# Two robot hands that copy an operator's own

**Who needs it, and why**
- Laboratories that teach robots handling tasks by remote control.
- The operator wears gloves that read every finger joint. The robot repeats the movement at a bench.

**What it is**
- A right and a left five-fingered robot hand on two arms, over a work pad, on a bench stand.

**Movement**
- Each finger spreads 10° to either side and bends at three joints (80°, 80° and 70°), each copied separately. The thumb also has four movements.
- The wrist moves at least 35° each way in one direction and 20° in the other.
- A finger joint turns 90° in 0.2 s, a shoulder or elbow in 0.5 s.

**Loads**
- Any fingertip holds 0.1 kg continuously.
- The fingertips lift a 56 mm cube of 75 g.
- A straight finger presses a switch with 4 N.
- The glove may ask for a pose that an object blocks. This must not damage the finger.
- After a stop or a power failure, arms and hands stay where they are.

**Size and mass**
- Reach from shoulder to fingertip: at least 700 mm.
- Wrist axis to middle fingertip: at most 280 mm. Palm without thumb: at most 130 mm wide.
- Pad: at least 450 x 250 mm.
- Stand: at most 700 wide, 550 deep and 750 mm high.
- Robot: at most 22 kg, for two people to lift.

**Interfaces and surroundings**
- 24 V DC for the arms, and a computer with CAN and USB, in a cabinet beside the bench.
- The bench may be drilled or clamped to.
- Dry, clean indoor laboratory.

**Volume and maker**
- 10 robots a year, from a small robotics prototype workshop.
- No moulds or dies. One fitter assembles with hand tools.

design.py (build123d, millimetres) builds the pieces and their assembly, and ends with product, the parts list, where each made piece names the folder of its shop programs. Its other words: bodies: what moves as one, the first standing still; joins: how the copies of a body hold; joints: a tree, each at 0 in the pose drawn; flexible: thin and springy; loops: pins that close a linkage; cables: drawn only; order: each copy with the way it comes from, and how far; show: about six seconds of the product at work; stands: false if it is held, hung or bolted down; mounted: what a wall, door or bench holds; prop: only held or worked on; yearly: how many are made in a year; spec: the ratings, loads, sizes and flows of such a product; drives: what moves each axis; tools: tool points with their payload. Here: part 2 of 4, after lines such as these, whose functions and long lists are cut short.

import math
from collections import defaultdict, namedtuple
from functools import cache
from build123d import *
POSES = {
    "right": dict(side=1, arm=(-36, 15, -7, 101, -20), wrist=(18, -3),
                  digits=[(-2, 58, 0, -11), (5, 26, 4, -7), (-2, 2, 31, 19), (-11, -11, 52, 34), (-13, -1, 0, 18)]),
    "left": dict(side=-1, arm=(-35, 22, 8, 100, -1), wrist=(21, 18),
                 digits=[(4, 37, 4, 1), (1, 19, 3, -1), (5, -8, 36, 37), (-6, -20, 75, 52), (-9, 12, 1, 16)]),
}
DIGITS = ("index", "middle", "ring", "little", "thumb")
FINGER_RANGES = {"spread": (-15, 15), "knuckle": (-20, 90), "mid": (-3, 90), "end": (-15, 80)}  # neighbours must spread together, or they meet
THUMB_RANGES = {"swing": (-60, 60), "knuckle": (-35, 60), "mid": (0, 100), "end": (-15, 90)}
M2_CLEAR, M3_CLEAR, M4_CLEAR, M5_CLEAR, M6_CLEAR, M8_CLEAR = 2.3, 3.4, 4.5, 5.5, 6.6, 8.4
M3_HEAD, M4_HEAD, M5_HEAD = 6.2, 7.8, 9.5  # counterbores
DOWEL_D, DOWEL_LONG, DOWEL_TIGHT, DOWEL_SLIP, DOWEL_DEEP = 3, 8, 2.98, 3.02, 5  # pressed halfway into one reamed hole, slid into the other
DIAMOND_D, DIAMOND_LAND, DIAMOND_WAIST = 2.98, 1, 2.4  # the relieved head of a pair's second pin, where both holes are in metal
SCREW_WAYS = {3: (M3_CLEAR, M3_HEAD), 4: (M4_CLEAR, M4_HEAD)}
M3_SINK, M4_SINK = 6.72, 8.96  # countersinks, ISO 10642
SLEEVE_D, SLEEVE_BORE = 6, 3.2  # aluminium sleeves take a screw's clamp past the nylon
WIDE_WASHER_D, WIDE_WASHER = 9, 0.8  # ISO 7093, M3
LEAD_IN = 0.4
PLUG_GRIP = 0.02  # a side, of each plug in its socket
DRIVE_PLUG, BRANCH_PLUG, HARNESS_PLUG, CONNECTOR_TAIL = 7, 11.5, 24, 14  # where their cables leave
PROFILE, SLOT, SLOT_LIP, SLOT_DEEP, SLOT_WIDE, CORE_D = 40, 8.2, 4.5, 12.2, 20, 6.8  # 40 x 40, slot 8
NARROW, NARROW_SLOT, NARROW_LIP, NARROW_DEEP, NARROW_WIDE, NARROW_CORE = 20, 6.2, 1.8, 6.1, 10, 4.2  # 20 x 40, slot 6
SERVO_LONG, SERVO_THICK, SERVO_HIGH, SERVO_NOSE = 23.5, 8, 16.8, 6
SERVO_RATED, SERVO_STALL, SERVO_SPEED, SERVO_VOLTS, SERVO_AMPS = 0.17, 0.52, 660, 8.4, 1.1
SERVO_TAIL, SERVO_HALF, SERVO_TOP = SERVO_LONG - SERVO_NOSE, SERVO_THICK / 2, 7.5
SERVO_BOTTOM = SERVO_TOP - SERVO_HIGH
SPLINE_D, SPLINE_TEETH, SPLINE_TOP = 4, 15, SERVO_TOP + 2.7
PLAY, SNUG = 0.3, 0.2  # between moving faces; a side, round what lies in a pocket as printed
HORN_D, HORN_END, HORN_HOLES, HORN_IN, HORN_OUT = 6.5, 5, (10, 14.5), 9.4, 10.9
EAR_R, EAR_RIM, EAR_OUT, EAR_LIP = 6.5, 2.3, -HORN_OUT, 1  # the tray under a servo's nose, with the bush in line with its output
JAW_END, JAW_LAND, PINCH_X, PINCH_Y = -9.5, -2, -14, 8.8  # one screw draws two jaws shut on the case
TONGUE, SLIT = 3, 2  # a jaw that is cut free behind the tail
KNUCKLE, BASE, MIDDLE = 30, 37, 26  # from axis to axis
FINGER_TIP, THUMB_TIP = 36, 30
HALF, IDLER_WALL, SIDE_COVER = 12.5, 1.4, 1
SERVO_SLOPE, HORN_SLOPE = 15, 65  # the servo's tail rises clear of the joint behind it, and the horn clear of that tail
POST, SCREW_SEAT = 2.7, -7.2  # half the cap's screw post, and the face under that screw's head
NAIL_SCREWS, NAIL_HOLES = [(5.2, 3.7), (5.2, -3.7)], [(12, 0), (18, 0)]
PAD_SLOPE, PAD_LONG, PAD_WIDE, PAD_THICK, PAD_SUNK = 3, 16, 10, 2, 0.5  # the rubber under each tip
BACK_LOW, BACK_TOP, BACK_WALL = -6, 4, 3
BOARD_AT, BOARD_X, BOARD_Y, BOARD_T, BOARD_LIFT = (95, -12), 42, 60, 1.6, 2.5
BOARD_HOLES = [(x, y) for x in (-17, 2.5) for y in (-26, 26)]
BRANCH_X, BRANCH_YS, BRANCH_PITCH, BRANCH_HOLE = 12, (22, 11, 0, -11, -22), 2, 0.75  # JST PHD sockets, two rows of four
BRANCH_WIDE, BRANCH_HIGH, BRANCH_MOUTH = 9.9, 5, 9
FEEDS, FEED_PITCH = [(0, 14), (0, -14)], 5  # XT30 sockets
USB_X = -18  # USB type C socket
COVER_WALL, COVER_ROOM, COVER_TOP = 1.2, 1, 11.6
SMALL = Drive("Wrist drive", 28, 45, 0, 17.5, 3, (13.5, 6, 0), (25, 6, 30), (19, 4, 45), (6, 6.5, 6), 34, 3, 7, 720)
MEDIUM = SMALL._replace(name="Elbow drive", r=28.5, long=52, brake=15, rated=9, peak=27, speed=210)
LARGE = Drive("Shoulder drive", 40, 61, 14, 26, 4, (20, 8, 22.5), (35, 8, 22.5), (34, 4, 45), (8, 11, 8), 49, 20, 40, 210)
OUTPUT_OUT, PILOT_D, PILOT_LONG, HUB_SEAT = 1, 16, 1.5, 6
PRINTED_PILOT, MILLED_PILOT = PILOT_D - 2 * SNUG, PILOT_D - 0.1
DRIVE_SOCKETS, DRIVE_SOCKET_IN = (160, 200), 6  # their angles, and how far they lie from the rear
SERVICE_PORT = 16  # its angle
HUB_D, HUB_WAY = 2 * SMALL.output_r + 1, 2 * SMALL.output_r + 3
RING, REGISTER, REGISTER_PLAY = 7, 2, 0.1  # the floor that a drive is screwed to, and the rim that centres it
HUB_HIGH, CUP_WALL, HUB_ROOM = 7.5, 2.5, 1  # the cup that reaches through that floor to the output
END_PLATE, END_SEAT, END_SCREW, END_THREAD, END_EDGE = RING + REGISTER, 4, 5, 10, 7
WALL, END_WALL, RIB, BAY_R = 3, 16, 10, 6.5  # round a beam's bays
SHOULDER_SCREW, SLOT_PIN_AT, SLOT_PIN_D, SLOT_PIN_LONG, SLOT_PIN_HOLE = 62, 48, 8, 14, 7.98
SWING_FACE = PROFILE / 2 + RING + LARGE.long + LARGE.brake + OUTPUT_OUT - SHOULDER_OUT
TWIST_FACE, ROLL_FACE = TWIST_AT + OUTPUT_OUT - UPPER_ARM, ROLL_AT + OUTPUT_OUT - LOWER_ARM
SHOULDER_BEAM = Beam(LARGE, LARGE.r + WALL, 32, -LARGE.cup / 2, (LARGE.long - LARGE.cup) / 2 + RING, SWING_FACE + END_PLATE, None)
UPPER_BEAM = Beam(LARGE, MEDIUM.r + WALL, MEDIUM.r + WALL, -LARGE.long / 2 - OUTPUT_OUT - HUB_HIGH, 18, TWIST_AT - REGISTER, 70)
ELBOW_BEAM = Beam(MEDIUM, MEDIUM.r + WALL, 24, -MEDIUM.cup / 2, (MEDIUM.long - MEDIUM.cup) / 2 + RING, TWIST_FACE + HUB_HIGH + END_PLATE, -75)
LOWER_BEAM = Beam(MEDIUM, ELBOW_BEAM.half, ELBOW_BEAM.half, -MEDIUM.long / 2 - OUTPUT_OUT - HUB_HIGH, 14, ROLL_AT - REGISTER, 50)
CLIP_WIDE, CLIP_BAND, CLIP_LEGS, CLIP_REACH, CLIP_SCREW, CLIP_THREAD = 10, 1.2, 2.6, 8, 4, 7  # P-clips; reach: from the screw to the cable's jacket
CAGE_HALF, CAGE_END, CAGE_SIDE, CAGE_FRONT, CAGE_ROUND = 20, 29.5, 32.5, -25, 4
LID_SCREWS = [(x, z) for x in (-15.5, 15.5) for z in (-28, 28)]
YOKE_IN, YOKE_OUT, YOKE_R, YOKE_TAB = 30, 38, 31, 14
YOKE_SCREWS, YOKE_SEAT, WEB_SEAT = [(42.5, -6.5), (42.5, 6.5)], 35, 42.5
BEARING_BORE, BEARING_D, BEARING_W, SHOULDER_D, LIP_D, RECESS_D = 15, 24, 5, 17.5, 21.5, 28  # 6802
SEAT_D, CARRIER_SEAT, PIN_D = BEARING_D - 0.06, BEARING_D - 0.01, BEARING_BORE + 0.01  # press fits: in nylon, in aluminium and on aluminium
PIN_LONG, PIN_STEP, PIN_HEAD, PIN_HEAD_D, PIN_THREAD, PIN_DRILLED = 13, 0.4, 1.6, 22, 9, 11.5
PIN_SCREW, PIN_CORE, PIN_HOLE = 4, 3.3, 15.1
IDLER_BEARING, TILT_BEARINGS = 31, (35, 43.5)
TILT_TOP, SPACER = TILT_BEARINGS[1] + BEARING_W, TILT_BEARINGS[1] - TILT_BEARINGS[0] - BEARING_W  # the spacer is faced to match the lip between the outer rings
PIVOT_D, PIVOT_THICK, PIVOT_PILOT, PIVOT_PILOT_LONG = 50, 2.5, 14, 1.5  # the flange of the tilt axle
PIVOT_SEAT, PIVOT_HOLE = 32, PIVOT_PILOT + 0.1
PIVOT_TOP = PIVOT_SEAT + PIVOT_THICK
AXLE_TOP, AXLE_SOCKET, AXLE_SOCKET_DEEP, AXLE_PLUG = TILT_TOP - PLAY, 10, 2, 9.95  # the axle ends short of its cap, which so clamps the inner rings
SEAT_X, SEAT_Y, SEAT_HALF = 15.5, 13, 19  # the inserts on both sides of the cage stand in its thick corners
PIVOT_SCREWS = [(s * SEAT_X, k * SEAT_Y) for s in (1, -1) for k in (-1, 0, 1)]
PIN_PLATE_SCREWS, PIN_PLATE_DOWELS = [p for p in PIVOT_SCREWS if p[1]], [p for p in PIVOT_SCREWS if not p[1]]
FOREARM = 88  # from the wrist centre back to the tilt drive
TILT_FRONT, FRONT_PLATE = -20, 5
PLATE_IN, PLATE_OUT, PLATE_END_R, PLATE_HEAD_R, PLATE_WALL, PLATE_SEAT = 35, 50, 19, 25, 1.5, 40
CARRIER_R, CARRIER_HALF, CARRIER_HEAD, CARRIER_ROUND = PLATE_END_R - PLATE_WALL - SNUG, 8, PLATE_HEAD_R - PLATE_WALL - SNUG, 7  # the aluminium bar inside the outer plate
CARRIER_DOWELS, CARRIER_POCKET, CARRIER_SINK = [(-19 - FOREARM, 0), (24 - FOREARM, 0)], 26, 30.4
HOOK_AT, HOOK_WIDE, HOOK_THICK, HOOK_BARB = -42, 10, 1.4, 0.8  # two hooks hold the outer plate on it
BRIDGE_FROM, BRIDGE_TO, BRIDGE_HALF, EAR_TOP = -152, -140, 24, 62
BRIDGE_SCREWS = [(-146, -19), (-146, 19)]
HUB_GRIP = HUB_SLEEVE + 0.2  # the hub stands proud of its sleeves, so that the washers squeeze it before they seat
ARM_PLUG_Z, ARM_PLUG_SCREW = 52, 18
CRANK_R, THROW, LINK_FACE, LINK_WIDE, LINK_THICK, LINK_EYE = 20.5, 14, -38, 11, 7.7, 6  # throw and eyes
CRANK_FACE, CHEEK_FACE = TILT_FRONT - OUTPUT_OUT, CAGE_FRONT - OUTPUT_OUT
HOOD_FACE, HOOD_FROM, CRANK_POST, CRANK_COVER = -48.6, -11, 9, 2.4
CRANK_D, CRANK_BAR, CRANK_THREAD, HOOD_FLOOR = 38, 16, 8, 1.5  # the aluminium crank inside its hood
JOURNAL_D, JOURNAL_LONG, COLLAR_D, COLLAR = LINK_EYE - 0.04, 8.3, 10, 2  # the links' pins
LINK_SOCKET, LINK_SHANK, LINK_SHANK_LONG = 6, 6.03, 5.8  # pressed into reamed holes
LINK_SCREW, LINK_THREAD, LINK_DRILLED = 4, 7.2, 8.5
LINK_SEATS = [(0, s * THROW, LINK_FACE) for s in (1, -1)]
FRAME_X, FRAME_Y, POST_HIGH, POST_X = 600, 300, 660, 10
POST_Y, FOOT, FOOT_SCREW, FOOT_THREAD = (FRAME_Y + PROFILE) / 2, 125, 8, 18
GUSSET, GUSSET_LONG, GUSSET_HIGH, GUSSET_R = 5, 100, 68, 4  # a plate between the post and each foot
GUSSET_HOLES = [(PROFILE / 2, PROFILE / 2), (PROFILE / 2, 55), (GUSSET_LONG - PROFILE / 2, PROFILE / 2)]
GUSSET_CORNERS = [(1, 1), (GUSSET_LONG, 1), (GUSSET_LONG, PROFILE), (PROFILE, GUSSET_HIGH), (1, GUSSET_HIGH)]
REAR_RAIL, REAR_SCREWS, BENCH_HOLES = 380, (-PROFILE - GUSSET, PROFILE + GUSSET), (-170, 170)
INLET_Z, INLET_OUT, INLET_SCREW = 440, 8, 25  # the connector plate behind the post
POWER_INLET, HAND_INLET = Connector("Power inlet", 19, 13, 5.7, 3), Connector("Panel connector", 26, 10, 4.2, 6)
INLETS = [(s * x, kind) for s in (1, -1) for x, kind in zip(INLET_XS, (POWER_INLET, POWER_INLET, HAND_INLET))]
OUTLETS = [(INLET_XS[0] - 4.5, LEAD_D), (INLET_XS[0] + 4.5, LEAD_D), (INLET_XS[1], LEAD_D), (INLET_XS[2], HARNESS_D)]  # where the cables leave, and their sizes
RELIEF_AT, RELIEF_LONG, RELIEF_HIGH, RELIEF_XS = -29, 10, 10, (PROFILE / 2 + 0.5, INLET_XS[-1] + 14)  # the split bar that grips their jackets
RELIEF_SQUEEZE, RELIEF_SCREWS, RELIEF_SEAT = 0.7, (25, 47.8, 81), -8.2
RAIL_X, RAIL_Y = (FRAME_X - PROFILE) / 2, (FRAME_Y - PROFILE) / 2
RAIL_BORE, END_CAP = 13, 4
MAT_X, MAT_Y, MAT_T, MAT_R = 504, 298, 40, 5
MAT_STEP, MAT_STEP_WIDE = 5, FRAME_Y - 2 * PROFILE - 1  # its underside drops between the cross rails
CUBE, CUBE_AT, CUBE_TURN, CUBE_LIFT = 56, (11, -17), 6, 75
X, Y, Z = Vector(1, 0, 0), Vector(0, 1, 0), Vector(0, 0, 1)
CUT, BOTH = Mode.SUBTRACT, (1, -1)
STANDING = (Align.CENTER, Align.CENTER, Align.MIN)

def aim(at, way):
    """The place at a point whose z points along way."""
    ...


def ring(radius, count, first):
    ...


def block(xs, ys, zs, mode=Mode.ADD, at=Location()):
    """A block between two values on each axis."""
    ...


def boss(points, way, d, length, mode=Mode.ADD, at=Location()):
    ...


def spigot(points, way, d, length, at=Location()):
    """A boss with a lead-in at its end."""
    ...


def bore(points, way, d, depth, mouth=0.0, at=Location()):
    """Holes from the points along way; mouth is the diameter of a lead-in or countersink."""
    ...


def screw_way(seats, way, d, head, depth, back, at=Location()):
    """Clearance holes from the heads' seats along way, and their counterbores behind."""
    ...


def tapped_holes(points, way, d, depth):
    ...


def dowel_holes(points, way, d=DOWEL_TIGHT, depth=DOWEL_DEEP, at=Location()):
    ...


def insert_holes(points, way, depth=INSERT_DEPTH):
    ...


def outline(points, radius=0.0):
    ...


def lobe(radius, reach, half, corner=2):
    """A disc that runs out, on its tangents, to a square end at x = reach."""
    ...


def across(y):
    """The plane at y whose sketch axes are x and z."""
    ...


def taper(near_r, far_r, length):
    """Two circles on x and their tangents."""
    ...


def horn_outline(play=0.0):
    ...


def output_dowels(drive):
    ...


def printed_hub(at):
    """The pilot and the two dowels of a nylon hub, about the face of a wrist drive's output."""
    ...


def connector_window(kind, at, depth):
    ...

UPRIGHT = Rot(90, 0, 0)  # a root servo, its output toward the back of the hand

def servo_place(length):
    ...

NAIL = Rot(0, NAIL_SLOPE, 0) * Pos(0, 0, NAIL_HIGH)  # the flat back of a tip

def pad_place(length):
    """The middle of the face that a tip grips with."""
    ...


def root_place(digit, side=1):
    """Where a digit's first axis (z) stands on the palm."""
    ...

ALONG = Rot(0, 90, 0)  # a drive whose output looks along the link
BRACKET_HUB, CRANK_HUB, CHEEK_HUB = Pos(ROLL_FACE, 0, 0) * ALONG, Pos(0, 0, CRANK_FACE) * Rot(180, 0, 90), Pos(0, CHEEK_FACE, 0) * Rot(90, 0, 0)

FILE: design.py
def make_cage_lid():
    with BuildPart() as part:
        with BuildSketch(across(-CAGE_END)):
            Circle(YOKE_IN)
            RectangleRounded(2 * CAGE_HALF, 2 * CAGE_SIDE, CAGE_ROUND)
        extrude(amount=CAGE_END + CAGE_FRONT, dir=Y)
        bore([(0, -CAGE_END, 0)], Y, HUB_WAY, 5, HUB_WAY + 2 * LEAD_IN)
        bore([(x, -CAGE_END, z) for x, z in ring(*SMALL.front) + LID_SCREWS], Y, M3_CLEAR, 5, M3_SINK)
    return part.part


def make_pivot_pin():
    """Turned; the face that bears on the bearing's inner ring lies on z = 0."""
    r = PIN_D / 2
    with BuildPart() as part:
        with BuildSketch(Plane.XZ):
            add(outline([(0, -PIN_LONG), (r - LEAD_IN, -PIN_LONG), (r, LEAD_IN - PIN_LONG), (r, 0), (SHOULDER_D / 2, 0), (SHOULDER_D / 2, PIN_STEP),
                         (PIN_HEAD_D / 2, PIN_STEP), (PIN_HEAD_D / 2, PIN_HEAD), (0, PIN_HEAD)]))
        revolve(axis=Axis.Z)
        bore([(0, 0, -PIN_LONG)], Z, PIN_SCREW, PIN_THREAD)
        bore([(0, 0, -PIN_LONG)], Z, PIN_CORE, PIN_DRILLED)
    return part.part


def make_pivot_flange():
    """The tilt axle, in one piece with the flange that spreads its moment over the cage's side"""
    with BuildPart() as part:
        boss([(0, 0, PIVOT_SEAT)], Z, PIVOT_D, PIVOT_THICK)
        block((-CAGE_HALF, CAGE_HALF), (-PIVOT_D, PIVOT_D), (PIVOT_SEAT, PIVOT_TOP), Mode.INTERSECT)
        boss([(0, 0, PIVOT_TOP)], Z, SHOULDER_D, TILT_BEARINGS[0] - PIVOT_TOP)
        spigot([(0, 0, TILT_BEARINGS[0])], Z, PIN_D, AXLE_TOP - TILT_BEARINGS[0])
        spigot([(0, 0, PIVOT_SEAT)], -Z, PIVOT_PILOT, PIVOT_PILOT_LONG)
        bore([(0, 0, AXLE_TOP)], -Z, AXLE_SOCKET, AXLE_SOCKET_DEEP, AXLE_SOCKET + 2 * LEAD_IN)
        tapped_holes([(0, 0, AXLE_TOP - AXLE_SOCKET_DEEP)], -Z, PIN_SCREW, PIN_THREAD)
        bore([(*p, PIVOT_TOP) for p in PIVOT_SCREWS], -Z, M3_CLEAR, PIVOT_THICK, M3_SINK)
    return part.part


def make_pivot_spacer():
    """Takes the clamp from one inner ring to the other, past the balls"""
    return make_sleeve(PIN_HOLE, SHOULDER_D, 0, SPACER)


def make_pivot_cap():
    """Turned; the face that bears on the bearing's inner ring lies on z = 0."""
    with BuildPart() as part:
        boss([(0, 0, PIN_STEP)], Z, PIN_HEAD_D, PIN_HEAD - PIN_STEP)
        boss([(0, 0, 0)], Z, SHOULDER_D, PIN_STEP)
        spigot([(0, 0, 0)], -Z, AXLE_PLUG, AXLE_SOCKET_DEEP)
        bore([(0, 0, PIN_HEAD)], -Z, M4_CLEAR, PIN_HEAD + AXLE_SOCKET_DEEP, M4_SINK)
    return part.part


REAR_HOLES = [(x - FOREARM, y) for x, y in ring(*SMALL.rear)]


def make_bearing_carrier():
    """Screwed metal to metal onto the tilt drive; holds the two tilt bearings at the wrist centre"""
    with BuildPart() as part:
        with BuildSketch(Plane.XY.offset(PLATE_IN)) as plan:
            Circle(CARRIER_R)
            Rectangle(FOREARM, 2 * CARRIER_HALF, align=(Align.MAX, Align.CENTER))
            with Locations((-FOREARM, 0)):
                Circle(CARRIER_HEAD)
            fillet([v for v in plan.vertices() if abs(abs(v.Y) - CARRIER_HALF) < 0.01], CARRIER_ROUND)
        extrude(amount=TILT_TOP - PLATE_IN, dir=Z)
        chamfer(part.faces().filter_by(Axis.Z).edges(), LEAD_IN)
        bore([(0, 0, PLATE_IN)], Z, LIP_D, PLATE_OUT)
        for z, way in ((PLATE_IN, Z), (TILT_TOP, -Z)):
            bore([(0, 0, z)], way, CARRIER_SEAT, BEARING_W, CARRIER_SEAT + 2 * LEAD_IN)
        bore([(-FOREARM, 0, TILT_TOP)], -Z, CARRIER_SINK, PLATE_WALL + PLAY, CARRIER_SINK + 2 * LEAD_IN)
        bore([(-FOREARM, 0, TILT_TOP)], -Z, CARRIER_POCKET, TILT_TOP - PLATE_IN - WALL)
        screw_way([(*p, PLATE_SEAT) for p in REAR_HOLES], -Z, M3_CLEAR, M3_HEAD, PLATE_SEAT - PLATE_IN, TILT_TOP - PLATE_SEAT)
        dowel_holes([(*p, PLATE_IN) for p in CARRIER_DOWELS], Z, DOWEL_SLIP, TILT_TOP - PLATE_IN)
    return part.part


def make_outer_plate():
    """The white shell from the tilt drive to the wrist centre, with its two round recesses. That it is hollow is"""
    with BuildPart() as part:
        for inset, top, radius, mode in ((0, PLATE_OUT, 2.5, Mode.ADD), (PLATE_WALL, TILT_TOP, 0.6, CUT)):
            with BuildPart(mode=mode) as slab:
                with BuildSketch(Plane.XY.offset(PLATE_IN)):
                    with Locations((-FOREARM, 0)):
                        add(taper(PLATE_HEAD_R - inset, PLATE_END_R - inset, FOREARM))
                extrude(amount=top - PLATE_IN, dir=Z)
                fillet(slab.edges().group_by(Axis.Z)[-1], radius)
        boss([(-FOREARM, 0, TILT_TOP)], -Z, CARRIER_SINK - 2 * SNUG, PLATE_WALL)
        bore([(0, 0, TILT_TOP), (-FOREARM, 0, TILT_TOP)], Z, RECESS_D, PLATE_WALL)
        with BuildSketch(Plane.YZ.offset(HOOK_AT)):  # the hooks, each with a ramp and a square ledge
            inner, barb, ledge = CARRIER_HALF + SNUG, CARRIER_HALF - HOOK_BARB, PLATE_IN - 0.1
            for s in BOTH:
                add(outline([(s * y, z) for y, z in ((inner, TILT_TOP), (inner, ledge), (barb, ledge), (barb, ledge - LEAD_IN), (inner, ledge - 2.4),
                                                     (inner + HOOK_THICK, ledge - 2.4), (inner + HOOK_THICK, TILT_TOP))]))
        extrude(amount=HOOK_WIDE / 2, both=True)
    return part.part


def make_forearm_bracket():
    """The leaf behind the tilt drive, and the bridge with the roll drive's hub and the hand's connector."""
    rear = TILT_FRONT + SMALL.long
    with BuildPart() as part:
        with BuildSketch(Plane.XY.offset(rear)):
            with Locations((-FOREARM, 0)):
                add(lobe(SMALL.r + 1, BRIDGE_TO + FOREARM, BRIDGE_HALF, 0))
        extrude(amount=PLATE_IN - rear, dir=Z)
        block((BRIDGE_FROM, BRIDGE_TO), (-BRIDGE_HALF, BRIDGE_HALF), (TILT_FRONT, EAR_TOP))
        fillet(part.edges().filter_by(Axis.X).group_by(Axis.Z)[-1], 5)
        bore([(*p, PLATE_IN) for p in REAR_HOLES], -Z, SLEEVE_D + SNUG, PLATE_IN - rear, SLEEVE_D + 1)
        dowel_holes([(*p, PLATE_IN) for p in CARRIER_DOWELS], -Z)
        insert_holes([(*p, TILT_FRONT) for p in BRIDGE_SCREWS], Z)
        boss([(ROLL_FACE, 0, 0)], X, HUB_D, BRIDGE_FROM - ROLL_FACE)
        printed_hub(BRACKET_HUB)
        screw_way([(*p, HUB_GRIP) for p in ring(*SMALL.output)], -Z, SLEEVE_D + SNUG, WIDE_WASHER_D + 1, HUB_GRIP, BRIDGE_TO - BRIDGE_FROM, BRACKET_HUB)
        connector_window(HAND_INLET, Pos(BRIDGE_FROM, 0, ARM_PLUG_Z), BRIDGE_TO - BRIDGE_FROM)
    return part.part


def make_inner_plate():
    with BuildPart() as part:
        with BuildSketch(Plane.XY.offset(TILT_FRONT)):
            with Locations((-FOREARM, 0)):
                add(lobe(SMALL.r + 2, BRIDGE_FROM + FOREARM, BRIDGE_HALF))
        extrude(amount=FRONT_PLATE, dir=-Z)
        chamfer(part.edges().group_by(Axis.Z)[0], 0.6)
        bore([(-FOREARM, 0, TILT_FRONT - FRONT_PLATE)], Z, CRANK_D + 2, FRONT_PLATE, CRANK_D + 2 + 2 * LEAD_IN)
        screw_way([(x - FOREARM, y, TILT_FRONT - 3.5) for x, y in ring(*SMALL.front)] + [(*p, TILT_FRONT - 3.5) for p in BRIDGE_SCREWS], Z, M3_CLEAR, M3_HEAD, 4, 2)
    return part.part


CRANK_SCREWS = [(x, y) for x, y in ring(*SMALL.output[:2], 30) if abs(x) > 1]  # four of the six; the pins stand over the other two


def make_crank():
    """A disc on the tilt drive's output, with a bar that the links' two pins are pressed into"""
    seat = CRANK_FACE - HUB_SEAT
    with BuildPart() as part:
        boss([(0, 0, LINK_FACE)], Z, CRANK_D, CRANK_FACE - LINK_FACE)
        chamfer(part.edges().filter_by(GeomType.CIRCLE), LEAD_IN)
        for s in BOTH:
            block((s * CRANK_BAR / 2, s * CRANK_D), (-CRANK_D, CRANK_D), (LINK_FACE, seat), CUT)
        spigot([(0, 0, CRANK_FACE)], Z, MILLED_PILOT, PILOT_LONG)
        bore([(*p, seat) for p in CRANK_SCREWS], Z, M3_CLEAR, HUB_SEAT)
        dowel_holes(output_dowels(SMALL), Z, depth=HUB_SEAT, at=CRANK_HUB)
        dowel_holes(LINK_SEATS, Z, LINK_SOCKET, CRANK_FACE - LINK_FACE)
        tapped_holes([(0, 0, LINK_FACE)], Z, 3, CRANK_THREAD)
    return part.part


def make_crank_hood():
    """The white drum round the crank, keyed by the pins' collars. It is open where the links sweep."""
    floor, rim = LINK_FACE - HOOD_FLOOR, TILT_FRONT - FRONT_PLATE - 0.5
    with BuildPart() as part:
        boss([(0, 0, HOOD_FACE)], Z, 2 * CRANK_R, rim - HOOD_FACE)
        block((HOOD_FROM, CRANK_R), (-CRANK_R, CRANK_R), (HOOD_FACE, floor), CUT)
        boss([(0, 0, HOOD_FACE)], Z, CRANK_POST, floor - HOOD_FACE)
        bore([(0, 0, rim)], -Z, CRANK_D + 2 * SNUG, rim - LINK_FACE, CRANK_D + 1)
        with BuildSketch(Plane.XY.offset(floor)):
            with Locations(*[(0, s * CRANK_R) for s in BOTH]):
                SlotCenterToCenter(2 * (CRANK_R - THROW), COLLAR_D + 2 * SNUG, rotation=90)
        extrude(amount=HOOD_FLOOR, mode=CUT)
        bore([(0, 0, HOOD_FACE)], Z, M3_CLEAR, LINK_FACE - HOOD_FACE)
    return part.part


def make_pin_plate():
    """Dowelled and screwed to the cage; the links' other two pins are pressed into it"""
    thick = -PIVOT_SEAT - LINK_FACE
    with BuildPart() as part:
        with BuildSketch(Plane.XY.offset(LINK_FACE)):
            RectangleRounded(2 * CAGE_HALF, 2 * SEAT_HALF, CAGE_ROUND)
        extrude(amount=thick)
        chamfer(part.faces().filter_by(Axis.Z).edges(), LEAD_IN)
        bore([(0, 0, LINK_FACE)], Z, PILOT_D, thick, PILOT_D + 2 * LEAD_IN)
        bore([(*p, LINK_FACE) for p in PIN_PLATE_SCREWS], Z, M3_CLEAR, thick, M3_SINK)
        dowel_holes(LINK_SEATS, Z, LINK_SOCKET, thick)
        dowel_holes([(*p, -PIVOT_SEAT) for p in PIN_PLATE_DOWELS], -Z, DOWEL_SLIP, thick)
    return part.part


def make_crank_cover():
    """The disc over the links' eyes. The heads of the two link screws stand in its holes."""
    with BuildPart() as part:
        boss([(0, 0, HOOD_FACE)], -Z, 2 * CRANK_R, CRANK_COVER)
        fillet(part.edges().group_by(Axis.Z)[0], 1.5)
        bore([(0, s * THROW, HOOD_FACE) for s in BOTH], -Z, M4_HEAD + 2 * SNUG, CRANK_COVER)
        bore([(0, 0, HOOD_FACE - CRANK_COVER)], Z, M3_CLEAR, CRANK_COVER, M3_SINK)
    return part.part


def make_link():
    with BuildPart() as part:
        with BuildSketch():
            with Locations((FOREARM / 2, 0)):
                SlotCenterToCenter(FOREARM, LINK_WIDE)
        extrude(amount=LINK_THICK)
        chamfer(part.edges().filter_by(Plane.XY), 0.6)
        bore([(x, 0, LINK_THICK) for x in (0, FOREARM)], -Z, LINK_EYE, LINK_THICK, LINK_EYE + 2 * LEAD_IN)
    return part.part


def make_link_pin():
    """A journal on a collar, with a shank that is pressed into aluminium. The screw in its end only keeps the link on"""
    end = COLLAR + JOURNAL_LONG
    with BuildPart() as part:
        boss([(0, 0, 0)], Z, COLLAR_D, COLLAR)
        boss([(0, 0, COLLAR)], Z, JOURNAL_D, JOURNAL_LONG)
        chamfer(part.edges().group_by(Axis.Z)[-1], 0.2)
        spigot([(0, 0, 0)], -Z, LINK_SHANK, LINK_SHANK_LONG)
        bore([(0, 0, end)], -Z, LINK_SCREW, LINK_THREAD)
        bore([(0, 0, end)], -Z, PIN_CORE, LINK_DRILLED)
    return part.part


# ================================================================ Arm
def crosswise(drive, side=1):
    """A drive across the link, its output toward -z and its sockets on the outside of the bend."""
    return Pos(0, 0, -drive.long / 2) * Rot(0, 0, side * 90) * Rot(180, 0, 0)


def back_of(beam):
    return beam.top - beam.deep


def end_screws(beam):
    return [(beam.end, k * (beam.half - END_EDGE), beam.top - beam.deep / 2) for k in (-1, 0, 1)]


def end_dowels(beam):
    return [(x, y / 2, z) for x, y, z in end_screws(beam)[::2]]


def outward(beam):
    return math.copysign(1, beam.end) * X


def bays(beam):
    """Middle and length of the pockets on both sides of a beam's rib."""
    spans = (beam.radius, abs(beam.rib) - RIB / 2), (abs(beam.rib) + RIB / 2, abs(beam.end) - END_WALL)
    return [(math.copysign(a + b, beam.end) / 2, b - a) for a, b in spans]


def side_holes(beam):
    return [((beam.rib, s * beam.half, beam.top - beam.deep / 2), -s * Y) for s in BOTH]


def back_hole(beam):
    return (beam.rib, 0, back_of(beam)), Z


UPPER_HOLES, LOWER_HOLES = [back_hole(UPPER_BEAM), *side_holes(UPPER_BEAM)], side_holes(LOWER_BEAM)  # for the cable clips


def hub_way(drive):
    return drive.cup + 2 * (CUP_WALL + HUB_ROOM)


def spine_hub(beam):
    return crosswise(beam.drive) * Pos(0, 0, OUTPUT_OUT)


def cup(drive, at, high=HUB_HIGH):
    """A hub on a drive's output, about its face: centred by a pilot, driven by two pins, screwed down inside."""
    if high:
        spigot([(0, 0, high)], -Z, drive.cup + 2 * CUP_WALL, high, at)
    spigot([(0, 0, 0)], -Z, MILLED_PILOT, PILOT_LONG, at)
    bore([(0, 0, HUB_SEAT)], Z, drive.cup, drive.long, at=at)
    bore(ring(*drive.output), Z, SCREW_WAYS[drive.screw][0], HUB_SEAT, at=at)
    dowel_holes(output_dowels(drive), Z, depth=HUB_SEAT, at=at)


def register(drive, deep, at):
    d = 2 * drive.r + REGISTER_PLAY
    bore([(0, 0, -deep)], Z, d, deep, d + 2 * LEAD_IN, at)


def drive_seat(drive, deep, at):
    """The recess for a drive's front, the way for the hub, and the counterbores."""
    register(drive, deep, at)
    bore([(0, 0, RING)], -Z, hub_way(drive), RING, hub_way(drive) + 2 * LEAD_IN, at)
    screw_way([(*p, RING - drive.screw) for p in ring(*drive.front)], -Z, *SCREW_WAYS[drive.screw], RING - drive.screw, RING, at)


def cut_bays(beam, face):
    with BuildSketch(Plane.XY.offset(face)) as plan:
        for x, long in bays(beam):
            with Locations((x, 0)):
                RectangleRounded(long, 2 * (beam.half - WALL), BAY_R)
    extrude(plan.sketch, amount=beam.deep - WALL, both=True, mode=CUT)


def make_shoulder_plate():
    """Pinned into a slot of the post; carries the first drive by its rear"""
    with BuildPart() as part:
        with BuildSketch() as plan:
            Circle(LARGE.r + WALL)
            RectangleRounded(PROFILE, 2 * SHOULDER_SCREW + 20, 8)
            fillet([v for v in plan.vertices() if abs(v.Y) < LARGE.r and abs(v.X) < PROFILE], 10)
        extrude(amount=END_PLATE)
        chamfer(part.faces().filter_by(Axis.Z).edges(), LEAD_IN)
        register(LARGE, REGISTER, Pos(0, 0, RING) * Rot(180, 0, 0))
        bore([(0, 0, 0)], Z, hub_way(LARGE), RING)
        screw_way([(*p, RING - HUB_SEAT) for p in ring(*LARGE.rear)], Z, M4_CLEAR, M4_HEAD, HUB_SEAT, RING)
        bore([(0, s * SHOULDER_SCREW, 0) for s in BOTH], Z, M6_CLEAR, END_PLATE)
        dowel_holes([(0, s * SLOT_PIN_AT, 0) for s in BOTH], Z, SLOT_PIN_HOLE, END_PLATE)
    return part.part


def beam_blank(beam):
    with BuildPart() as part:
        with BuildSketch(Plane.XY.offset(beam.top)):
            add(lobe(beam.radius, beam.end, beam.half))
        extrude(amount=beam.deep, dir=-Z)
        chamfer(part.faces().filter_by(Axis.Z).edges(), LEAD_IN)
        tapped_holes(end_screws(beam), -outward(beam), END_SCREW, END_THREAD)
        dowel_holes(end_dowels(beam), -outward(beam))
    return part.part


def saddle(beam):
    """A beam that holds a drive across it"""
    with BuildPart() as part:
        add(beam_blank(beam))
        drive_seat(beam.drive, beam.deep - RING, crosswise(beam.drive))
        if beam.rib:
            cut_bays(beam, beam.top)
            bore([back_hole(beam)[0]], Z, CLIP_SCREW, beam.deep)
    return part.part

def spine(beam, clip_holes):
    """A beam that stands on the output of a drive across it"""
    with BuildPart() as part:
        add(beam_blank(beam))
        cup(beam.drive, spine_hub(beam))
        cut_bays(beam, back_of(beam))
        for mouth, way in clip_holes:
            tapped_holes([mouth], way, CLIP_SCREW, CLIP_THREAD)
    return part.part


def end_plate(beam, radius):
    """Screwed and dowelled to a beam's end."""
    out = outward(beam)
    with BuildPart() as part:
        with BuildSketch(Plane.YZ.offset(beam.end)):
            add(lobe(radius, back_of(beam), beam.half), rotation=90)
        extrude(amount=END_PLATE, dir=out)
        chamfer(part.faces().filter_by(Axis.X).edges(), LEAD_IN)
        screw_way([Vector(p) + END_SEAT * out for p in end_screws(beam)], -out, M5_CLEAR, M5_HEAD, END_SEAT, END_PLATE)
        dowel_holes(end_dowels(beam), out, DOWEL_SLIP, END_PLATE)
    return part.part


def hub_plate(beam, face):
    """Joins a saddle to the output of a drive along it"""
    with BuildPart() as part:
        add(end_plate(beam, beam.half))
        cup(beam.drive, Pos(face, 0, 0) * ALONG, beam.end - END_PLATE - face)
    return part.part


def ring_plate(beam, held):
    """Holds a drive along a spine"""
    with BuildPart() as part:
        add(end_plate(beam, held.r + WALL))
        drive_seat(held, REGISTER, Pos(beam.end + REGISTER, 0, 0) * ALONG)
    return part.part


def make_shoulder_hub():
    return hub_plate(SHOULDER_BEAM, SWING_FACE)


def make_shoulder_saddle():
    return saddle(SHOULDER_BEAM)


def make_upper_arm_spine():
    return spine(UPPER_BEAM, UPPER_HOLES)


def make_twist_ring():
    return ring_plate(UPPER_BEAM, MEDIUM)


def make_twist_hub():
    return hub_plate(ELBOW_BEAM, TWIST_FACE)


def make_elbow_saddle():
    return saddle(ELBOW_BEAM)


def make_lower_arm_spine():
    return spine(LOWER_BEAM, LOWER_HOLES)


def make_roll_ring():
    return ring_plate(LOWER_BEAM, SMALL)


def inlet_place(x):
    return Pos(x, 0, INLET_OUT) * ALONG


def relief_grooves():
    """Narrower than the jackets, and flared at both ends."""
    for x, d in OUTLETS:
        for s in BOTH:
            bore([(x, 0, s * RELIEF_LONG / 2)], -s * Z, d - RELIEF_SQUEEZE, RELIEF_LONG / 2, d + 1)


def relief_place(side):
    return Pos(0, 0, RELIEF_AT) * Rot(0, 90 - 90 * side, 0)


def make_connector_plate():
    """On the back of the post, with the six connectors at which the cables end, and a bar on each side that they are clamped to"""
    with BuildPart() as bar:
        block(RELIEF_XS, (0, RELIEF_HIGH), (-RELIEF_LONG / 2, RELIEF_LONG / 2))
        for xs in ((RELIEF_XS[0], RELIEF_XS[0] + 6), (RELIEF_XS[1] - 6, RELIEF_XS[1])):  # its legs
            block(xs, (0, RELIEF_HIGH), (0, -RELIEF_AT))
        relief_grooves()
        insert_holes([(x, 0, 0) for x in RELIEF_SCREWS], Y)
    with BuildPart() as part:
        with Locations(relief_place(1)):
            add(bar.part)
        mirror(about=Plane.YZ)
        with BuildSketch():
            RectangleRounded(2 * RELIEF_XS[1], 2 * INLET_SCREW + 18, 6)
        extrude(amount=INLET_OUT)
        chamfer(part.edges().group_by(Axis.Z)[-1], 0.6)
        bore([(0, s * INLET_SCREW, 0) for s in BOTH], Z, M6_CLEAR, INLET_OUT)
        for x, kind in INLETS:
            connector_window(kind, inlet_place(x), INLET_OUT)
    return part.part


def make_relief_clamp():
    """Three screws draw it shut on the four cables of one arm"""
    with BuildPart() as part:
        block(RELIEF_XS, (RELIEF_SEAT, 0), (-RELIEF_LONG / 2, RELIEF_LONG / 2))
        relief_grooves()
        bore([(x, RELIEF_SEAT, 0) for x in RELIEF_SCREWS], Y, M3_CLEAR, -RELIEF_SEAT)
    return part.part


# ================================================================ Stand
def profile_section():
    """Outline and voids of the slotted profile."""
    h, a, w = PROFILE / 2, SLOT / 2, SLOT_WIDE / 2
    lip, floor = h - SLOT_LIP, h - SLOT_DEEP
    half = [(floor - 1.5, floor), (w, w + 1.5), (w, lip), (a, lip), (a, h - 0.5), (a + 0.5, h), (h - 2, h)]
    side = [(-x, y) for x, y in reversed(half)] + half + [(h - 0.6, h - 0.6)]
    void = [(w + 2, w + 2), (h - 2, w + 2), (h - 2, h - 2), (w + 2, h - 2)]
    turns = [lambda x, y: (x, y), lambda x, y: (y, -x), lambda x, y: (-x, -y), lambda x, y: (-y, x)]
    return [t(*p) for t in turns for p in side], [[t(*p) for p in void] for t in turns]


def narrow_section():
    """Outline and middle void of the narrow profile."""
    h, a, w = NARROW / 2, NARROW_SLOT / 2, NARROW_WIDE / 2
    lip, floor = h - NARROW_LIP, h - NARROW_DEEP
    half = [(floor - 1.1, floor), (w, w + 1.1), (w, lip), (a, lip), (a, h)]
    slot = [(-x, y) for x, y in reversed(half)] + half
    side = [(x, y + h) for x, y in slot] + [(h - 0.8, NARROW), (h, NARROW - 0.8)] + [(y, s * h - x) for s in BOTH for x, y in slot] + [(h, 0.8 - NARROW), (h - 0.8, -NARROW)]
    void = [(floor - 1.1, NARROW_DEEP), (NARROW_DEEP, floor - 1.1), (lip, floor - 1.1)]
    void += [(x, -y) for x, y in reversed(void)]
    return [points + [(-x, -y) for x, y in points] for points in (side, void)]


def rail(length, holes=()):
    """A length of profile along x, with counterbored cross holes from its top."""
    edge, voids = profile_section()
    with BuildPart() as part:
        with BuildSketch(Plane.YZ):
            add(outline(edge))
            for void in voids:
                add(outline(void), mode=CUT)
            Circle(CORE_D / 2, mode=CUT)
        extrude(amount=length / 2, both=True)
        if holes:
            screw_way([(x, 0, PROFILE / 2 - SLOT_DEEP) for x in holes], -Z, M6_CLEAR, RAIL_BORE, PROFILE, PROFILE)
    return part.part


CROSS_HOLES, POST_HOLES, FOOT_HOLES = (-RAIL_X, RAIL_X), ((PROFILE - POST_HIGH) / 2,), ((PROFILE - FOOT) / 2,)


def make_cross_rail():
    return rail(FRAME_X, CROSS_HOLES)


def make_side_rail():
    return rail(FRAME_Y)


def make_post():
    return rail(POST_HIGH, POST_HOLES)


def make_foot_rail():
    with BuildPart() as part:
        add(rail(FOOT, FOOT_HOLES))
        bore([(FOOT / 2, 0, 0)], -X, FOOT_SCREW, FOOT_THREAD)
    return part.part


def make_rear_rail():
    """Across the feet's ends, where the bench's clamps or bolts hold the stand."""
    edge, void = narrow_section()
    with BuildPart() as part:
        with BuildSketch(Plane.YZ):
            add(outline(edge))
            add(outline(void), mode=CUT)
            with GridLocations(0, NARROW, 1, 2):
                Circle(NARROW_CORE / 2, mode=CUT)
        extrude(amount=REAR_RAIL / 2, both=True)
        bore([(x, -NARROW / 2, 0) for x in REAR_SCREWS], Y, M8_CLEAR, NARROW)
        bore([(x, 0, -PROFILE / 2) for x in BENCH_HOLES], Z, M5_CLEAR, PROFILE)
    return part.part


def make_post_gusset():
    with BuildPart() as part:
        with BuildSketch():
            add(outline(GUSSET_CORNERS, GUSSET_R))
            with Locations(*GUSSET_HOLES):
                Circle(M6_CLEAR / 2, mode=CUT)
        extrude(amount=GUSSET)
    return part.part


def make_mat():
    """The black work pad, which lies on the cross rails."""
    with BuildPart() as part:
        with BuildSketch(Plane.YZ):
            with Locations((0, -MAT_STEP / 2)):
                RectangleRounded(MAT_Y, MAT_T + MAT_STEP, MAT_R)
        extrude(amount=MAT_X / 2, both=True)
        for s in BOTH:
            block((-MAT_X / 2, MAT_X / 2), (s * MAT_STEP_WIDE / 2, s * MAT_Y), (-MAT_T, -MAT_T / 2), CUT)
    return part.part


# ================================================================ Bought parts
def make_end_cap():
    with BuildPart() as part:
        with BuildSketch():
            RectangleRounded(PROFILE, PROFILE, 2)
        extrude(amount=-END_CAP)
        chamfer(part.edges().group_by(Axis.Z)[0], 0.6)
        block((-SLOT / 2 + SNUG, SLOT / 2 - SNUG), (PROFILE / 2 - SLOT_LIP, PROFILE / 2), (0, 10))  # tongue in the upper slot
        spigot([(0, 0, 0)], Z, CORE_D + 0.08, 10)
    return part.part


def make_puzzle_cube():
    with BuildPart() as cubie:
        Box(CUBE / 3 - 0.2, CUBE / 3 - 0.2, CUBE / 3 - 0.2)
        chamfer(cubie.edges(), 0.9)
    with BuildPart() as part:
        Box(CUBE - 4, CUBE - 4, CUBE - 4)
        steps = (-CUBE / 3 - 0.1, 0, CUBE / 3 + 0.1)
        with Locations(*[(x, y, z) for x in steps for y in steps for z in steps if x or y or z]):
            add(cubie.part)
    return part.part


def make_servo_case():
    with BuildPart() as part:
        block((-SERVO_TAIL, SERVO_NOSE), (SERVO_BOTTOM, SERVO_TOP), (-SERVO_HALF, SERVO_HALF))
        fillet(part.edges().filter_by(Axis.Y), 0.6)
        bore([(0, SERVO_TOP, 0)], -Y, SPLINE_D + 0.06, 5.5)
        bore([(0, 3.95, 0)], Y, 6.6, 2.1)  # room of the output gear
    return part.part


def spline():
    return outline([p for pair in zip(ring(SPLINE_D / 2, SPLINE_TEETH, 0), ring(SPLINE_D / 2 - 0.25, SPLINE_TEETH, 180 / SPLINE_TEETH)) for p in pair])


def make_servo_output():
    with BuildPart() as part:
        boss([(0, SERVO_TOP, 0)], -Y, SPLINE_D, 5.45)
        boss([(0, 4, 0)], Y, 6, 2)
        with BuildSketch(across(SERVO_TOP)):
            add(spline())
        extrude(amount=SPLINE_TOP - SERVO_TOP, dir=Y)
        bore([(0, SPLINE_TOP, 0)], -Y, 2, 4.5)
    return part.part


def make_drive_horn():
    with BuildPart() as part:
        with BuildSketch(across(HORN_IN)):
            add(horn_outline())
        extrude(amount=HORN_OUT - HORN_IN, dir=Y)
        boss([(0, HORN_IN, 0)], -Y, HORN_D, HORN_IN - SERVO_TOP - PLAY)
        with BuildSketch(across(SERVO_TOP)):
            add(spline())
        extrude(amount=SPLINE_TOP - SERVO_TOP, dir=Y, mode=CUT)
        bore([(x, 0, 0) for x in (0, *HORN_HOLES)], Y, 2.1, HALF)
    return part.part


def make_drive_case(drive):
    """Its front face lies on z = 0."""
    socket = DRIVE_SOCKET_IN - drive.long
    with BuildPart() as part:
        boss([(0, 0, 0)], -Z, 2 * drive.r, drive.long + drive.brake)
        chamfer(part.edges().filter_by(GeomType.CIRCLE), 0.6)
        if drive.brake:  # the seam of its housing
            add(make_sleeve(2 * drive.r - 1, 2 * drive.r + 1, -drive.long - 0.5, -drive.long), mode=CUT)
        bore([(0, 0, 0)], -Z, 2 * drive.output_r + 0.1, 8)
        bore([(0, 0, -2.95)], -Z, 2 * drive.output_r + 4.1, 5.1)  # race of the output bearing
        bore(ring(*drive.front), -Z, drive.screw, drive.deep[1])
        bore([(*p, -drive.long - drive.brake) for p in ring(*drive.rear)], Z, drive.screw, drive.deep[2])
        for angle in DRIVE_SOCKETS:
            block((drive.r - 5, drive.r), (-7, 7), (socket - 2.6, socket + 2.6), CUT, Rot(0, 0, angle))
        block((drive.r - 2, drive.r), (-2.5, 2.5), (socket - 1.5, socket + 1.5), CUT, Rot(0, 0, SERVICE_PORT))
    return part.part


def make_drive_output(drive):
    with BuildPart() as part:
        boss([(0, 0, OUTPUT_OUT)], -Z, 2 * drive.output_r, OUTPUT_OUT + 3)
        boss([(0, 0, -3)], -Z, 2 * drive.output_r + 4, 5)
        bore([(0, 0, OUTPUT_OUT)], -Z, PILOT_D, 2)
        bore([(*p, OUTPUT_OUT) for p in ring(*drive.output)], -Z, drive.screw, drive.deep[0])
        dowel_holes([(*p, OUTPUT_OUT) for p in output_dowels(drive)], -Z, DOWEL_SLIP)
    return part.part


def make_drive_plug():
    with BuildPart() as part:
        block((-5, 0.2), (-7 - PLUG_GRIP, 7 + PLUG_GRIP), (-2.6, 2.6))
        block((0.2, DRIVE_PLUG), (-6, 6), (-2.6, 2.6))
    return part.part


def make_branch_socket():
    """JST PHD, side entry, about the middle of its rear row of pins on the board's top."""
    with BuildPart() as part:
        block((-0.5, BRANCH_MOUTH), (-BRANCH_WIDE / 2, BRANCH_WIDE / 2), (0, BRANCH_HIGH))
        block((4, BRANCH_MOUTH), (-4.3, 4.3), (0.4, BRANCH_HIGH - 0.4), CUT)
        block((4, BRANCH_MOUTH), (-1, 1), (BRANCH_HIGH - 0.4, BRANCH_HIGH), CUT)  # key
    return part.part


def make_branch_plug():
    with BuildPart() as part:
        block((4, BRANCH_PLUG), (-4.3 - PLUG_GRIP, 4.3 + PLUG_GRIP), (0.4, BRANCH_HIGH - 0.4))
        block((5, BRANCH_PLUG), (-0.9, 0.9), (BRANCH_HIGH - 0.4, BRANCH_HIGH))
        block((BRANCH_PLUG - 1, BRANCH_PLUG), (-BRANCH_WIDE / 2, BRANCH_WIDE / 2), (0, BRANCH_HIGH))  # the collar that it is pulled by
    return part.part


def feed_outline(inset):
    x, y = 2.6 - inset, 5.1 - inset
    return outline([(-x, -y), (x, -y), (x, y - 1.3), (x - 1.3, y), (1.3 - x, y), (-x, y - 1.3)])


def make_feed_socket():
    """XT30, upright."""
    with BuildPart() as part:
        extrude(feed_outline(0), amount=9, dir=Z)
        with BuildSketch(Plane.XY.offset(3)):
            add(feed_outline(0.6))
        extrude(amount=6, dir=Z, mode=CUT)
    return part.part


def make_feed_plug():
    with BuildPart() as part:
        for z, inset in ((3, 0.6 - PLUG_GRIP), (9, 0)):
            with BuildSketch(Plane.XY.offset(z)):
                add(feed_outline(inset))
            extrude(amount=6, dir=Z)
    return part.part


def make_usb_socket():
    """USB type C, its mouth toward -x."""
    with BuildPart() as part:
        for wide, high, deep, mode in ((8.94, 3.2, 7.3, Mode.ADD), (8.3, 2.5, 6.2, CUT)):
            with BuildSketch(Plane.YZ.offset(-3.65)):
                with Locations((0, 1.6)):
                    RectangleRounded(wide, high, high / 2 - 0.1)
            extrude(amount=deep, mode=mode)
    return part.part


def make_usb_plug():
    """Angled; about the socket's axis, the cable leaving toward +y."""
    with BuildPart() as part:
        block((-15, -6), (-6, 22), (-3, 3))
        fillet(part.edges().filter_by(Axis.Y), 2)
        with BuildSketch(Plane.YZ.offset(-7)):
            RectangleRounded(8.3 + 2 * PLUG_GRIP, 2.5, 1.15)
        extrude(amount=9.55)
    return part.part


def make_panel_connector(kind):
    """Its flange bears on x = 0; the plug enters from -x."""
    ys, zs = [(-v / 2, v / 2) for v in (kind.wide, kind.high)]
    with BuildPart() as part:
        block((-10, CONNECTOR_TAIL), ys, zs)
        block((-2, 0), (-22, 22), zs)
        bore([(0, s * ARM_PLUG_SCREW, 0) for s in BOTH], -X, 3.2, 2)
        with BuildSketch(Plane.YZ.offset(-10)):
            with GridLocations(kind.pitch, kind.pitch, kind.columns, 2):
                Rectangle(kind.pitch - 0.6, kind.pitch - 0.6)
        extrude(amount=7, mode=CUT)
        block((-8, -5), (-2, 2), (zs[1], zs[1] + 1.3))  # key and catch
    return part.part


def clip_centre(d):
    return CLIP_REACH + d / 2, d / 2 + CLIP_BAND


def make_cable_clip(d):
    """A P-clip about its screw; the cable runs along y."""
    reach, r = clip_centre(d)
    with BuildPart() as part:
        with BuildSketch(Plane.XZ):
            with Locations((reach, 0)):
                Rectangle(reach + CLIP_WIDE / 2, CLIP_LEGS, align=(Align.MAX, Align.MIN))
            with Locations((reach, r)):
                Circle(r)
                Circle(d / 2, mode=CUT)
            with Locations((reach, CLIP_LEGS / 2)):
                Rectangle(reach + CLIP_WIDE, CLIP_LEGS - 2 * CLIP_BAND, align=(Align.MAX, Align.CENTER), mode=CUT)
        extrude(amount=CLIP_WIDE / 2, both=True)
        fillet(part.edges().filter_by(Axis.Z).group_by(Axis.X)[0], 4)
        bore([(0, 0, 0)], Z, CLIP_SCREW + 2 * SNUG, CLIP_LEGS)
    return part.part


def make_harness_plug():
    with BuildPart() as part:
        block((-HARNESS_PLUG, -10), (-13, 13), (-5, 5))
        chamfer(part.edges().filter_by(Axis.Z).group_by(Axis.X)[0], 6)
        with BuildSketch(Plane.YZ.offset(-10)):
            with GridLocations(4.2, 4.2, 6, 2):
                Rectangle(3.6 + 2 * PLUG_GRIP, 3.6)
        extrude(amount=6.5)
    return part.part


def make_bearing_ring(inside, outside):
    with BuildPart() as part:
        boss([(0, 0, 0)], Z, outside, BEARING_W)
        bore([(0, 0, 0)], Z, inside, BEARING_W)
        chamfer(part.edges().filter_by(GeomType.CIRCLE), 0.3)
    return part.part


def make_sleeve(inside, outside, z0, z1):
    with BuildPart() as part:
        boss([(0, 0, z0)], Z, outside, z1 - z0)
        bore([(0, 0, z0)], Z, inside, z1 - z0)
    return part.part


def make_dowel(d, length):
    with BuildPart() as part:
        boss([(0, 0, 0)], Z, d, length)
        chamfer(part.edges().filter_by(GeomType.CIRCLE), 0.2)
    return part.part


def make_diamond_pin():
    """A round shank, and a head that bears on two lands and is free along x."""
    r = DIAMOND_D / 2
    x, y = DIAMOND_LAND / 2, math.sqrt(r**2 - (DIAMOND_LAND / 2) ** 2)
    with BuildPart() as part:
        boss([(0, 0, 0)], Z, DOWEL_D, DOWEL_LONG / 2)
        chamfer(part.edges().group_by(Axis.Z)[0], 0.2)
        with BuildPart():
            spigot([(0, 0, DOWEL_LONG / 2)], Z, DIAMOND_D, DOWEL_LONG / 2)
            flank = [(0, DOWEL_D), (x, y), (DIAMOND_WAIST / 2, 0), (x, -y)]
            extrude(outline(flank + [(-u, -v) for u, v in flank]), amount=DOWEL_LONG, dir=Z, mode=Mode.INTERSECT)
    return part.part


def make_cap_screw(d, length):
    head, key = {3: (5.5, 2.5), 4: (7, 3), 5: (8.5, 4), 6: (10, 5), 8: (13, 6)}[d]
    with BuildPart() as part:
        boss([(0, 0, 0)], Z, head, d)
        chamfer(part.edges().group_by(Axis.Z)[-1], d / 10)
        boss([(0, 0, 0)], -Z, d, length)
        with BuildSketch(Plane.XY.offset(d)):
            RegularPolygon(key / 2, 6, major_radius=False)
        extrude(amount=-0.55 * d, mode=CUT)
    return part.part


def make_sunk_screw(d, length):
    with BuildPart() as part:
        boss([(0, 0, 0)], -Z, d, length)
        with Locations(aim((0, 0, 0), -Z)):
            Cone(1.12 * d, d / 2, 0.62 * d, align=STANDING)
        with BuildSketch():
            RegularPolygon((d + 1) / 4, 6, major_radius=False)
        extrude(amount=-0.44 * d, mode=CUT)
    return part.part


def make_tapping_screw(d, length):
    high = 0.83 * d
    with BuildPart() as part:
        with BuildSketch(Plane.XZ):
            add(outline([(0, -length), (0.1 * d, -length), (d / 2, 0.8 * d - length), (d / 2, 0), (0.95 * d, 0), (0.95 * d, 0.48 * d), (0.65 * d, high), (0, high)]))
        revolve(axis=Axis.Z)
        for turn in (0, 90):
            block((-d / 2, d / 2), (-d / 8, d / 8), (0.4 * d, high), CUT, Rot(0, 0, turn))
    return part.part


def make_wafer_screw(length):
    with BuildPart() as part:
        boss([(0, 0, 0)], Z, 4, 0.5)
        boss([(0, 0, 0)], -Z, 2, length)
        for turn in (0, 90):
            block((-0.8, 0.8), (-0.2, 0.2), (-0.4, 0.5), CUT, Rot(0, 0, turn))
    return part.part


def make_button_screw(d, length):
    with BuildPart() as part:
        with BuildSketch(Plane.XZ):
            with BuildLine():
                Polyline((0.39 * d, 0.55 * d), (0, 0.55 * d), (0, -length), (d / 2, -length), (d / 2, 0), (0.95 * d, 0), (0.95 * d, 0.08 * d))
                ThreePointArc((0.95 * d, 0.08 * d), (0.7 * d, 0.36 * d), (0.39 * d, 0.55 * d))
            make_face()
        revolve(axis=Axis.Z)
        with BuildSketch(Plane.XY.offset(0.55 * d)):
            RegularPolygon((d + 1) / 4, 6, major_radius=False)
        extrude(amount=-d / 3, mode=CUT)
    return part.part


def make_collar_screw(d, length):
    """A button head on a flange."""
    with BuildPart() as part:
        with Locations((0, 0, 0.2 * d)):
            add(make_button_screw(d, length + 0.2 * d))
        boss([(0, 0, 0)], Z, 2.3 * d, 0.2 * d)
    return part.part


def make_flange_nut():
    with BuildPart() as part:
        with BuildSketch():
            RegularPolygon(3.5, 6, major_radius=False)
            Circle(2, mode=CUT)
        extrude(amount=3.2)
    return part.part


def make_slot_nut():
    half = [(3.9, 1.2), (3.9, 0), (6.75, 0), (6.75, -4), (4.35, -6.4)]
    with BuildPart() as part:
        with BuildSketch(Plane.YZ.offset(-8)):
            add(outline(half + [(-y, z) for y, z in reversed(half)]))
        extrude(amount=22, dir=X)
        with Locations((11.6, 0, -5.9)):
            Sphere(1.75)
        bore([(0, 0, 1.2)], -Z, 6, 8)
    return part.part


# ================================================================ Layout: copies, bodies, joints and the order of assembly
places, bodies = defaultdict(list), {"stand": []}
joints, loops, drives, joins, order, tools, mounted = [], [], [], [], [], [], []
frames, sockets = {"stand": Location()}, {}


def point(frame, at=(0, 0, 0)):
    return [round(v, 4) for v in (frame * Pos(*at)).position]


def heading(frame, way):
    return [round(v, 7) for v in ((frame * Pos(*way)).position - frame.position).normalized()]


def put(piece, place, body="stand"):
    """Adds a copy to a body and gives its name."""
    places[piece].append(place)
    name = f"{piece}-{len(places[piece])}"
    bodies.setdefault(body, []).append(name)
    return name


def step(copies, frame, way, travel=40):
    return {"put": [copies] if isinstance(copies, str) else list(copies), "from": heading(frame, way), "travel": travel}


def detour(copies, frame, *moves):
    return {"put": copies, "path": [[v * far for v in heading(frame, way)] for way, far in moves]}


def group(name, steps):
    order.append({"group": name, "steps": steps})
    return "@" + name


def screws(piece, frame, seats, way, body, travel=30):
    """Screws whose heads look along way, and the step that puts them in."""
    return step([put(piece, frame * aim(p, way), body) for p in seats], frame, way, travel)


def washer_screws(frame, seats, way, body, travel=30):
    return [screws("Wide washer", frame, seats, way, body, travel), screws("Washer screw", frame * Pos(way * WIDE_WASHER), seats, way, body, travel)]


def pressed(host, fitting):
    """The step, with its copies pressed into the host."""
    joins.extend([copy, host, "press"] for copy in fitting["put"])
    return fitting


def inserts(host, frame, mouths, way, body, piece="Insert M3"):
    return pressed(host, screws(piece, frame, mouths, way, body, 15))  # knurled, and melted in with an iron


def dowels(host, frame, mouths, way, body):
    return pressed(host, screws("Dowel", frame, [Vector(p) - way * DOWEL_LONG / 2 for p in mouths], way, body, 10))


def dowel_and_diamond(host, frame, mouths, way, body):
    """A pair between two metal pieces. The diamond pin is free toward the dowel, so that their holes' distance may differ."""
    first, second = (Vector(p) for p in mouths)
    place = frame * Plane(second - way * DOWEL_LONG / 2, x_dir=first - second, z_dir=way).location
    return [dowels(host, frame, [first], way, body), pressed(host, step(put("Diamond pin", place, body), frame, way, 10))]


def hinge(name, on, moves, frame, axis, limits=None, now=0):
    joints.append({"name": name, "type": "hinge", "on": on, "moves": moves, "at": point(frame), "axis": heading(frame, axis)})
    if limits:
        joints[-1]["range"] = [v - now for v in limits]


def servo_joint(name, on, moves, frame, angle, limits, horn_turn, sense):
    """A servo about the y of frame. Gives its case and output, and the steps that screw its horn to the output and to the next link."""
    turned = frame * Rot(0, sense * angle + horn_turn, 0)
    unit = [put("Servo case", frame, on), put("Servo output", turned, moves)]
    frames[name] = frame
    hinge(name, on, moves, frame, sense * Y, limits, angle)
    drives.append({"joint": name, "by": unit, "rated": SERVO_RATED, "peak": SERVO_STALL, "speed": SERVO_SPEED, "brake": False})
    return unit, [step(put("Drive horn", turned, moves), frame, Y, 8), screws("Horn screw", turned, [(0, HORN_OUT, 0)], Y, moves, 8),
                  screws("Arm screw", turned, [(x, HORN_OUT, 0) for x in HORN_HOLES], Y, moves, 8)]


def bush(host, frame, body):
    copy = put("Joint bush", frame * aim((0, EAR_OUT, 0), Y), body)
    joins.append([copy, host, "glue"])
    return step(copy, frame, -Y, 5)


def tongue_screw(frame, body, s=1):
    return screws("Pinch screw", frame, [(PINCH_X, PINCH_Y, -s * (SERVO_HALF + TONGUE))], -s * Z, body, 18)


def lay_digit(hand, digit):
    """One digit, built on the bench as it lies on its side. Gives it, the place of its root servo, that servo, and the steps for its horn."""
    pose, thumb, name = POSES[hand], digit == "thumb", f"{hand} {digit}"
    side, angles = pose["side"], pose["digits"][DIGITS.index(digit)]
    axes, limits = zip(*[(f"{name} {axis}", span) for axis, span in (THUMB_RANGES if thumb else FINGER_RANGES).items()])
    links = [f"{hand} hand"] + [f"{name} {link}" for link in ("block", "first", "second", "tip")]
    root = frames[links[0]] * root_place(digit, side)
    knuckle = root * Rot(0, 0, side * angles[0])
    first = knuckle * Pos(KNUCKLE, 0, 0) * Rot(0, angles[1], 0)
    second = first * Pos(BASE, 0, 0) * Rot(0, angles[2], 0)
    last = second * Pos(MIDDLE, 0, 0) * Rot(0, angles[3], 0)
    frames.update(zip(links[1:], (knuckle, first, second, last)))
    seats = (root * UPRIGHT, knuckle * Pos(KNUCKLE, 0, 0), first * servo_place(BASE), second * servo_place(MIDDLE))
    pieces = ("Knuckle block", "Base segment", "Middle segment", "Thumb tip" if thumb else "Fingertip")
    shells = [put(piece, frames[link], link) for piece, link in zip(pieces, links[1:])]
    units, horns = zip(*[servo_joint(axes[k], links[k], links[k + 1], seats[k], angles[k], limits[k], turn, 1 if k else side)
                         for k, turn in enumerate((0, -HORN_SLOPE, -HORN_SLOPE - SERVO_SLOPE, -SERVO_SLOPE))])
    grip = last * pad_place(THUMB_TIP if thumb else FINGER_TIP)
    pad = put("Tip pad", grip, links[4])
    joins.append([pad, shells[3], "glue"])
    tools.append({"on": shells[3], "at": point(grip, (PAD_LONG / 2 - 2, 0, PAD_THICK)), "payload_kg": 0.1})
    fingertip = group(links[4], [{"put": [shells[3]]}, bush(shells[3], last, links[4]), step(pad, grip, -Z, 10),
                                 step(put("Thumb nail plate" if thumb else "Finger nail plate", last, links[4]), last * NAIL, Z, 10),
                                 screws("Tip screw", last * NAIL, NAIL_SCREWS, Z, links[4], 10)])
    steps = [{"put": [shells[2]]}, step(fingertip, last, Y, 30)]
    for k in (3, 2, 1):
        fitting = [step(units[k], seats[k], Y, 25), *([tongue_screw(seats[k], links[k])] if k == 1 else [])]
        if k < 3:
            fitting = [step(group(links[k], [{"put": [shells[k - 1]]}, bush(shells[k - 1], seats[k], links[k]), *fitting]), seats[k], Y, 30)]
        steps += [*fitting, *horns[k]]
    for piece, link, length in (("Middle cover", links[3], MIDDLE), ("Base cover", links[2], BASE)):
        frame = frames[link]
        steps += [step(put(piece, frame, link), frame, Y, 10), step(put("Segment cap", frame, link), frame, Z, 15),
                  screws("Servo screw", frame, [(length + PINCH_X, PINCH_Y, SCREW_SEAT)], -Z, link, 28)]
    return group(name, steps), seats[0], units[0], horns[0]


def board_place(side):
    return Pos(BOARD_AT[0], side * BOARD_AT[1], BACK_TOP + BOARD_LIFT)


def lay_hub(hand):
    """Board, plugs and cover on the back of a hand; gives their steps."""
    side, body = POSES[hand]["side"], f"{hand} hand"
    frame = frames[body] * board_place(side)
    board, top = put("Hub board", frame, body), frame * Pos(0, 0, BOARD_T)
    soldered, plugs = [], defaultdict(list)
    for kind, at, lie in ([("Branch", (BRANCH_X, y), Pos()) for y in BRANCH_YS] + [("Feed", p, Pos()) for p in FEEDS]
                          + [("USB", (USB_X, 0), Pos(0, 0, 1.6) * Rot(90 - 90 * side, 0, 0))]):
        soldered.append(put(f"{kind} socket", top * Pos(*at), body))
        plugs[kind].append(put(f"{kind} plug", top * Pos(*at) * lie, body))
        joins.extend([[soldered[-1], board, "solder"], [plugs[kind][-1], soldered[-1], "press"]])
    return [step(group(f"{hand} hub", [{"put": [board]}, step(soldered, frame, Z)]), frame, Z), step(plugs["Branch"], frame, X, 10),
            step(put("Hub cover", frame, body), frame, Z), screws("Cover screw", frame, [(*p, COVER_TOP) for p in BOARD_HOLES], Z, body),
            step(plugs["Feed"], frame, Z), detour(plugs["USB"], frame, (-X, 8), (Z, 40))]


def yoke_screws(frame, s, body):
    return screws("Hub screw", frame, [(x, s * YOKE_SEAT, z) for x, z in YOKE_SCREWS], s * Y, body)
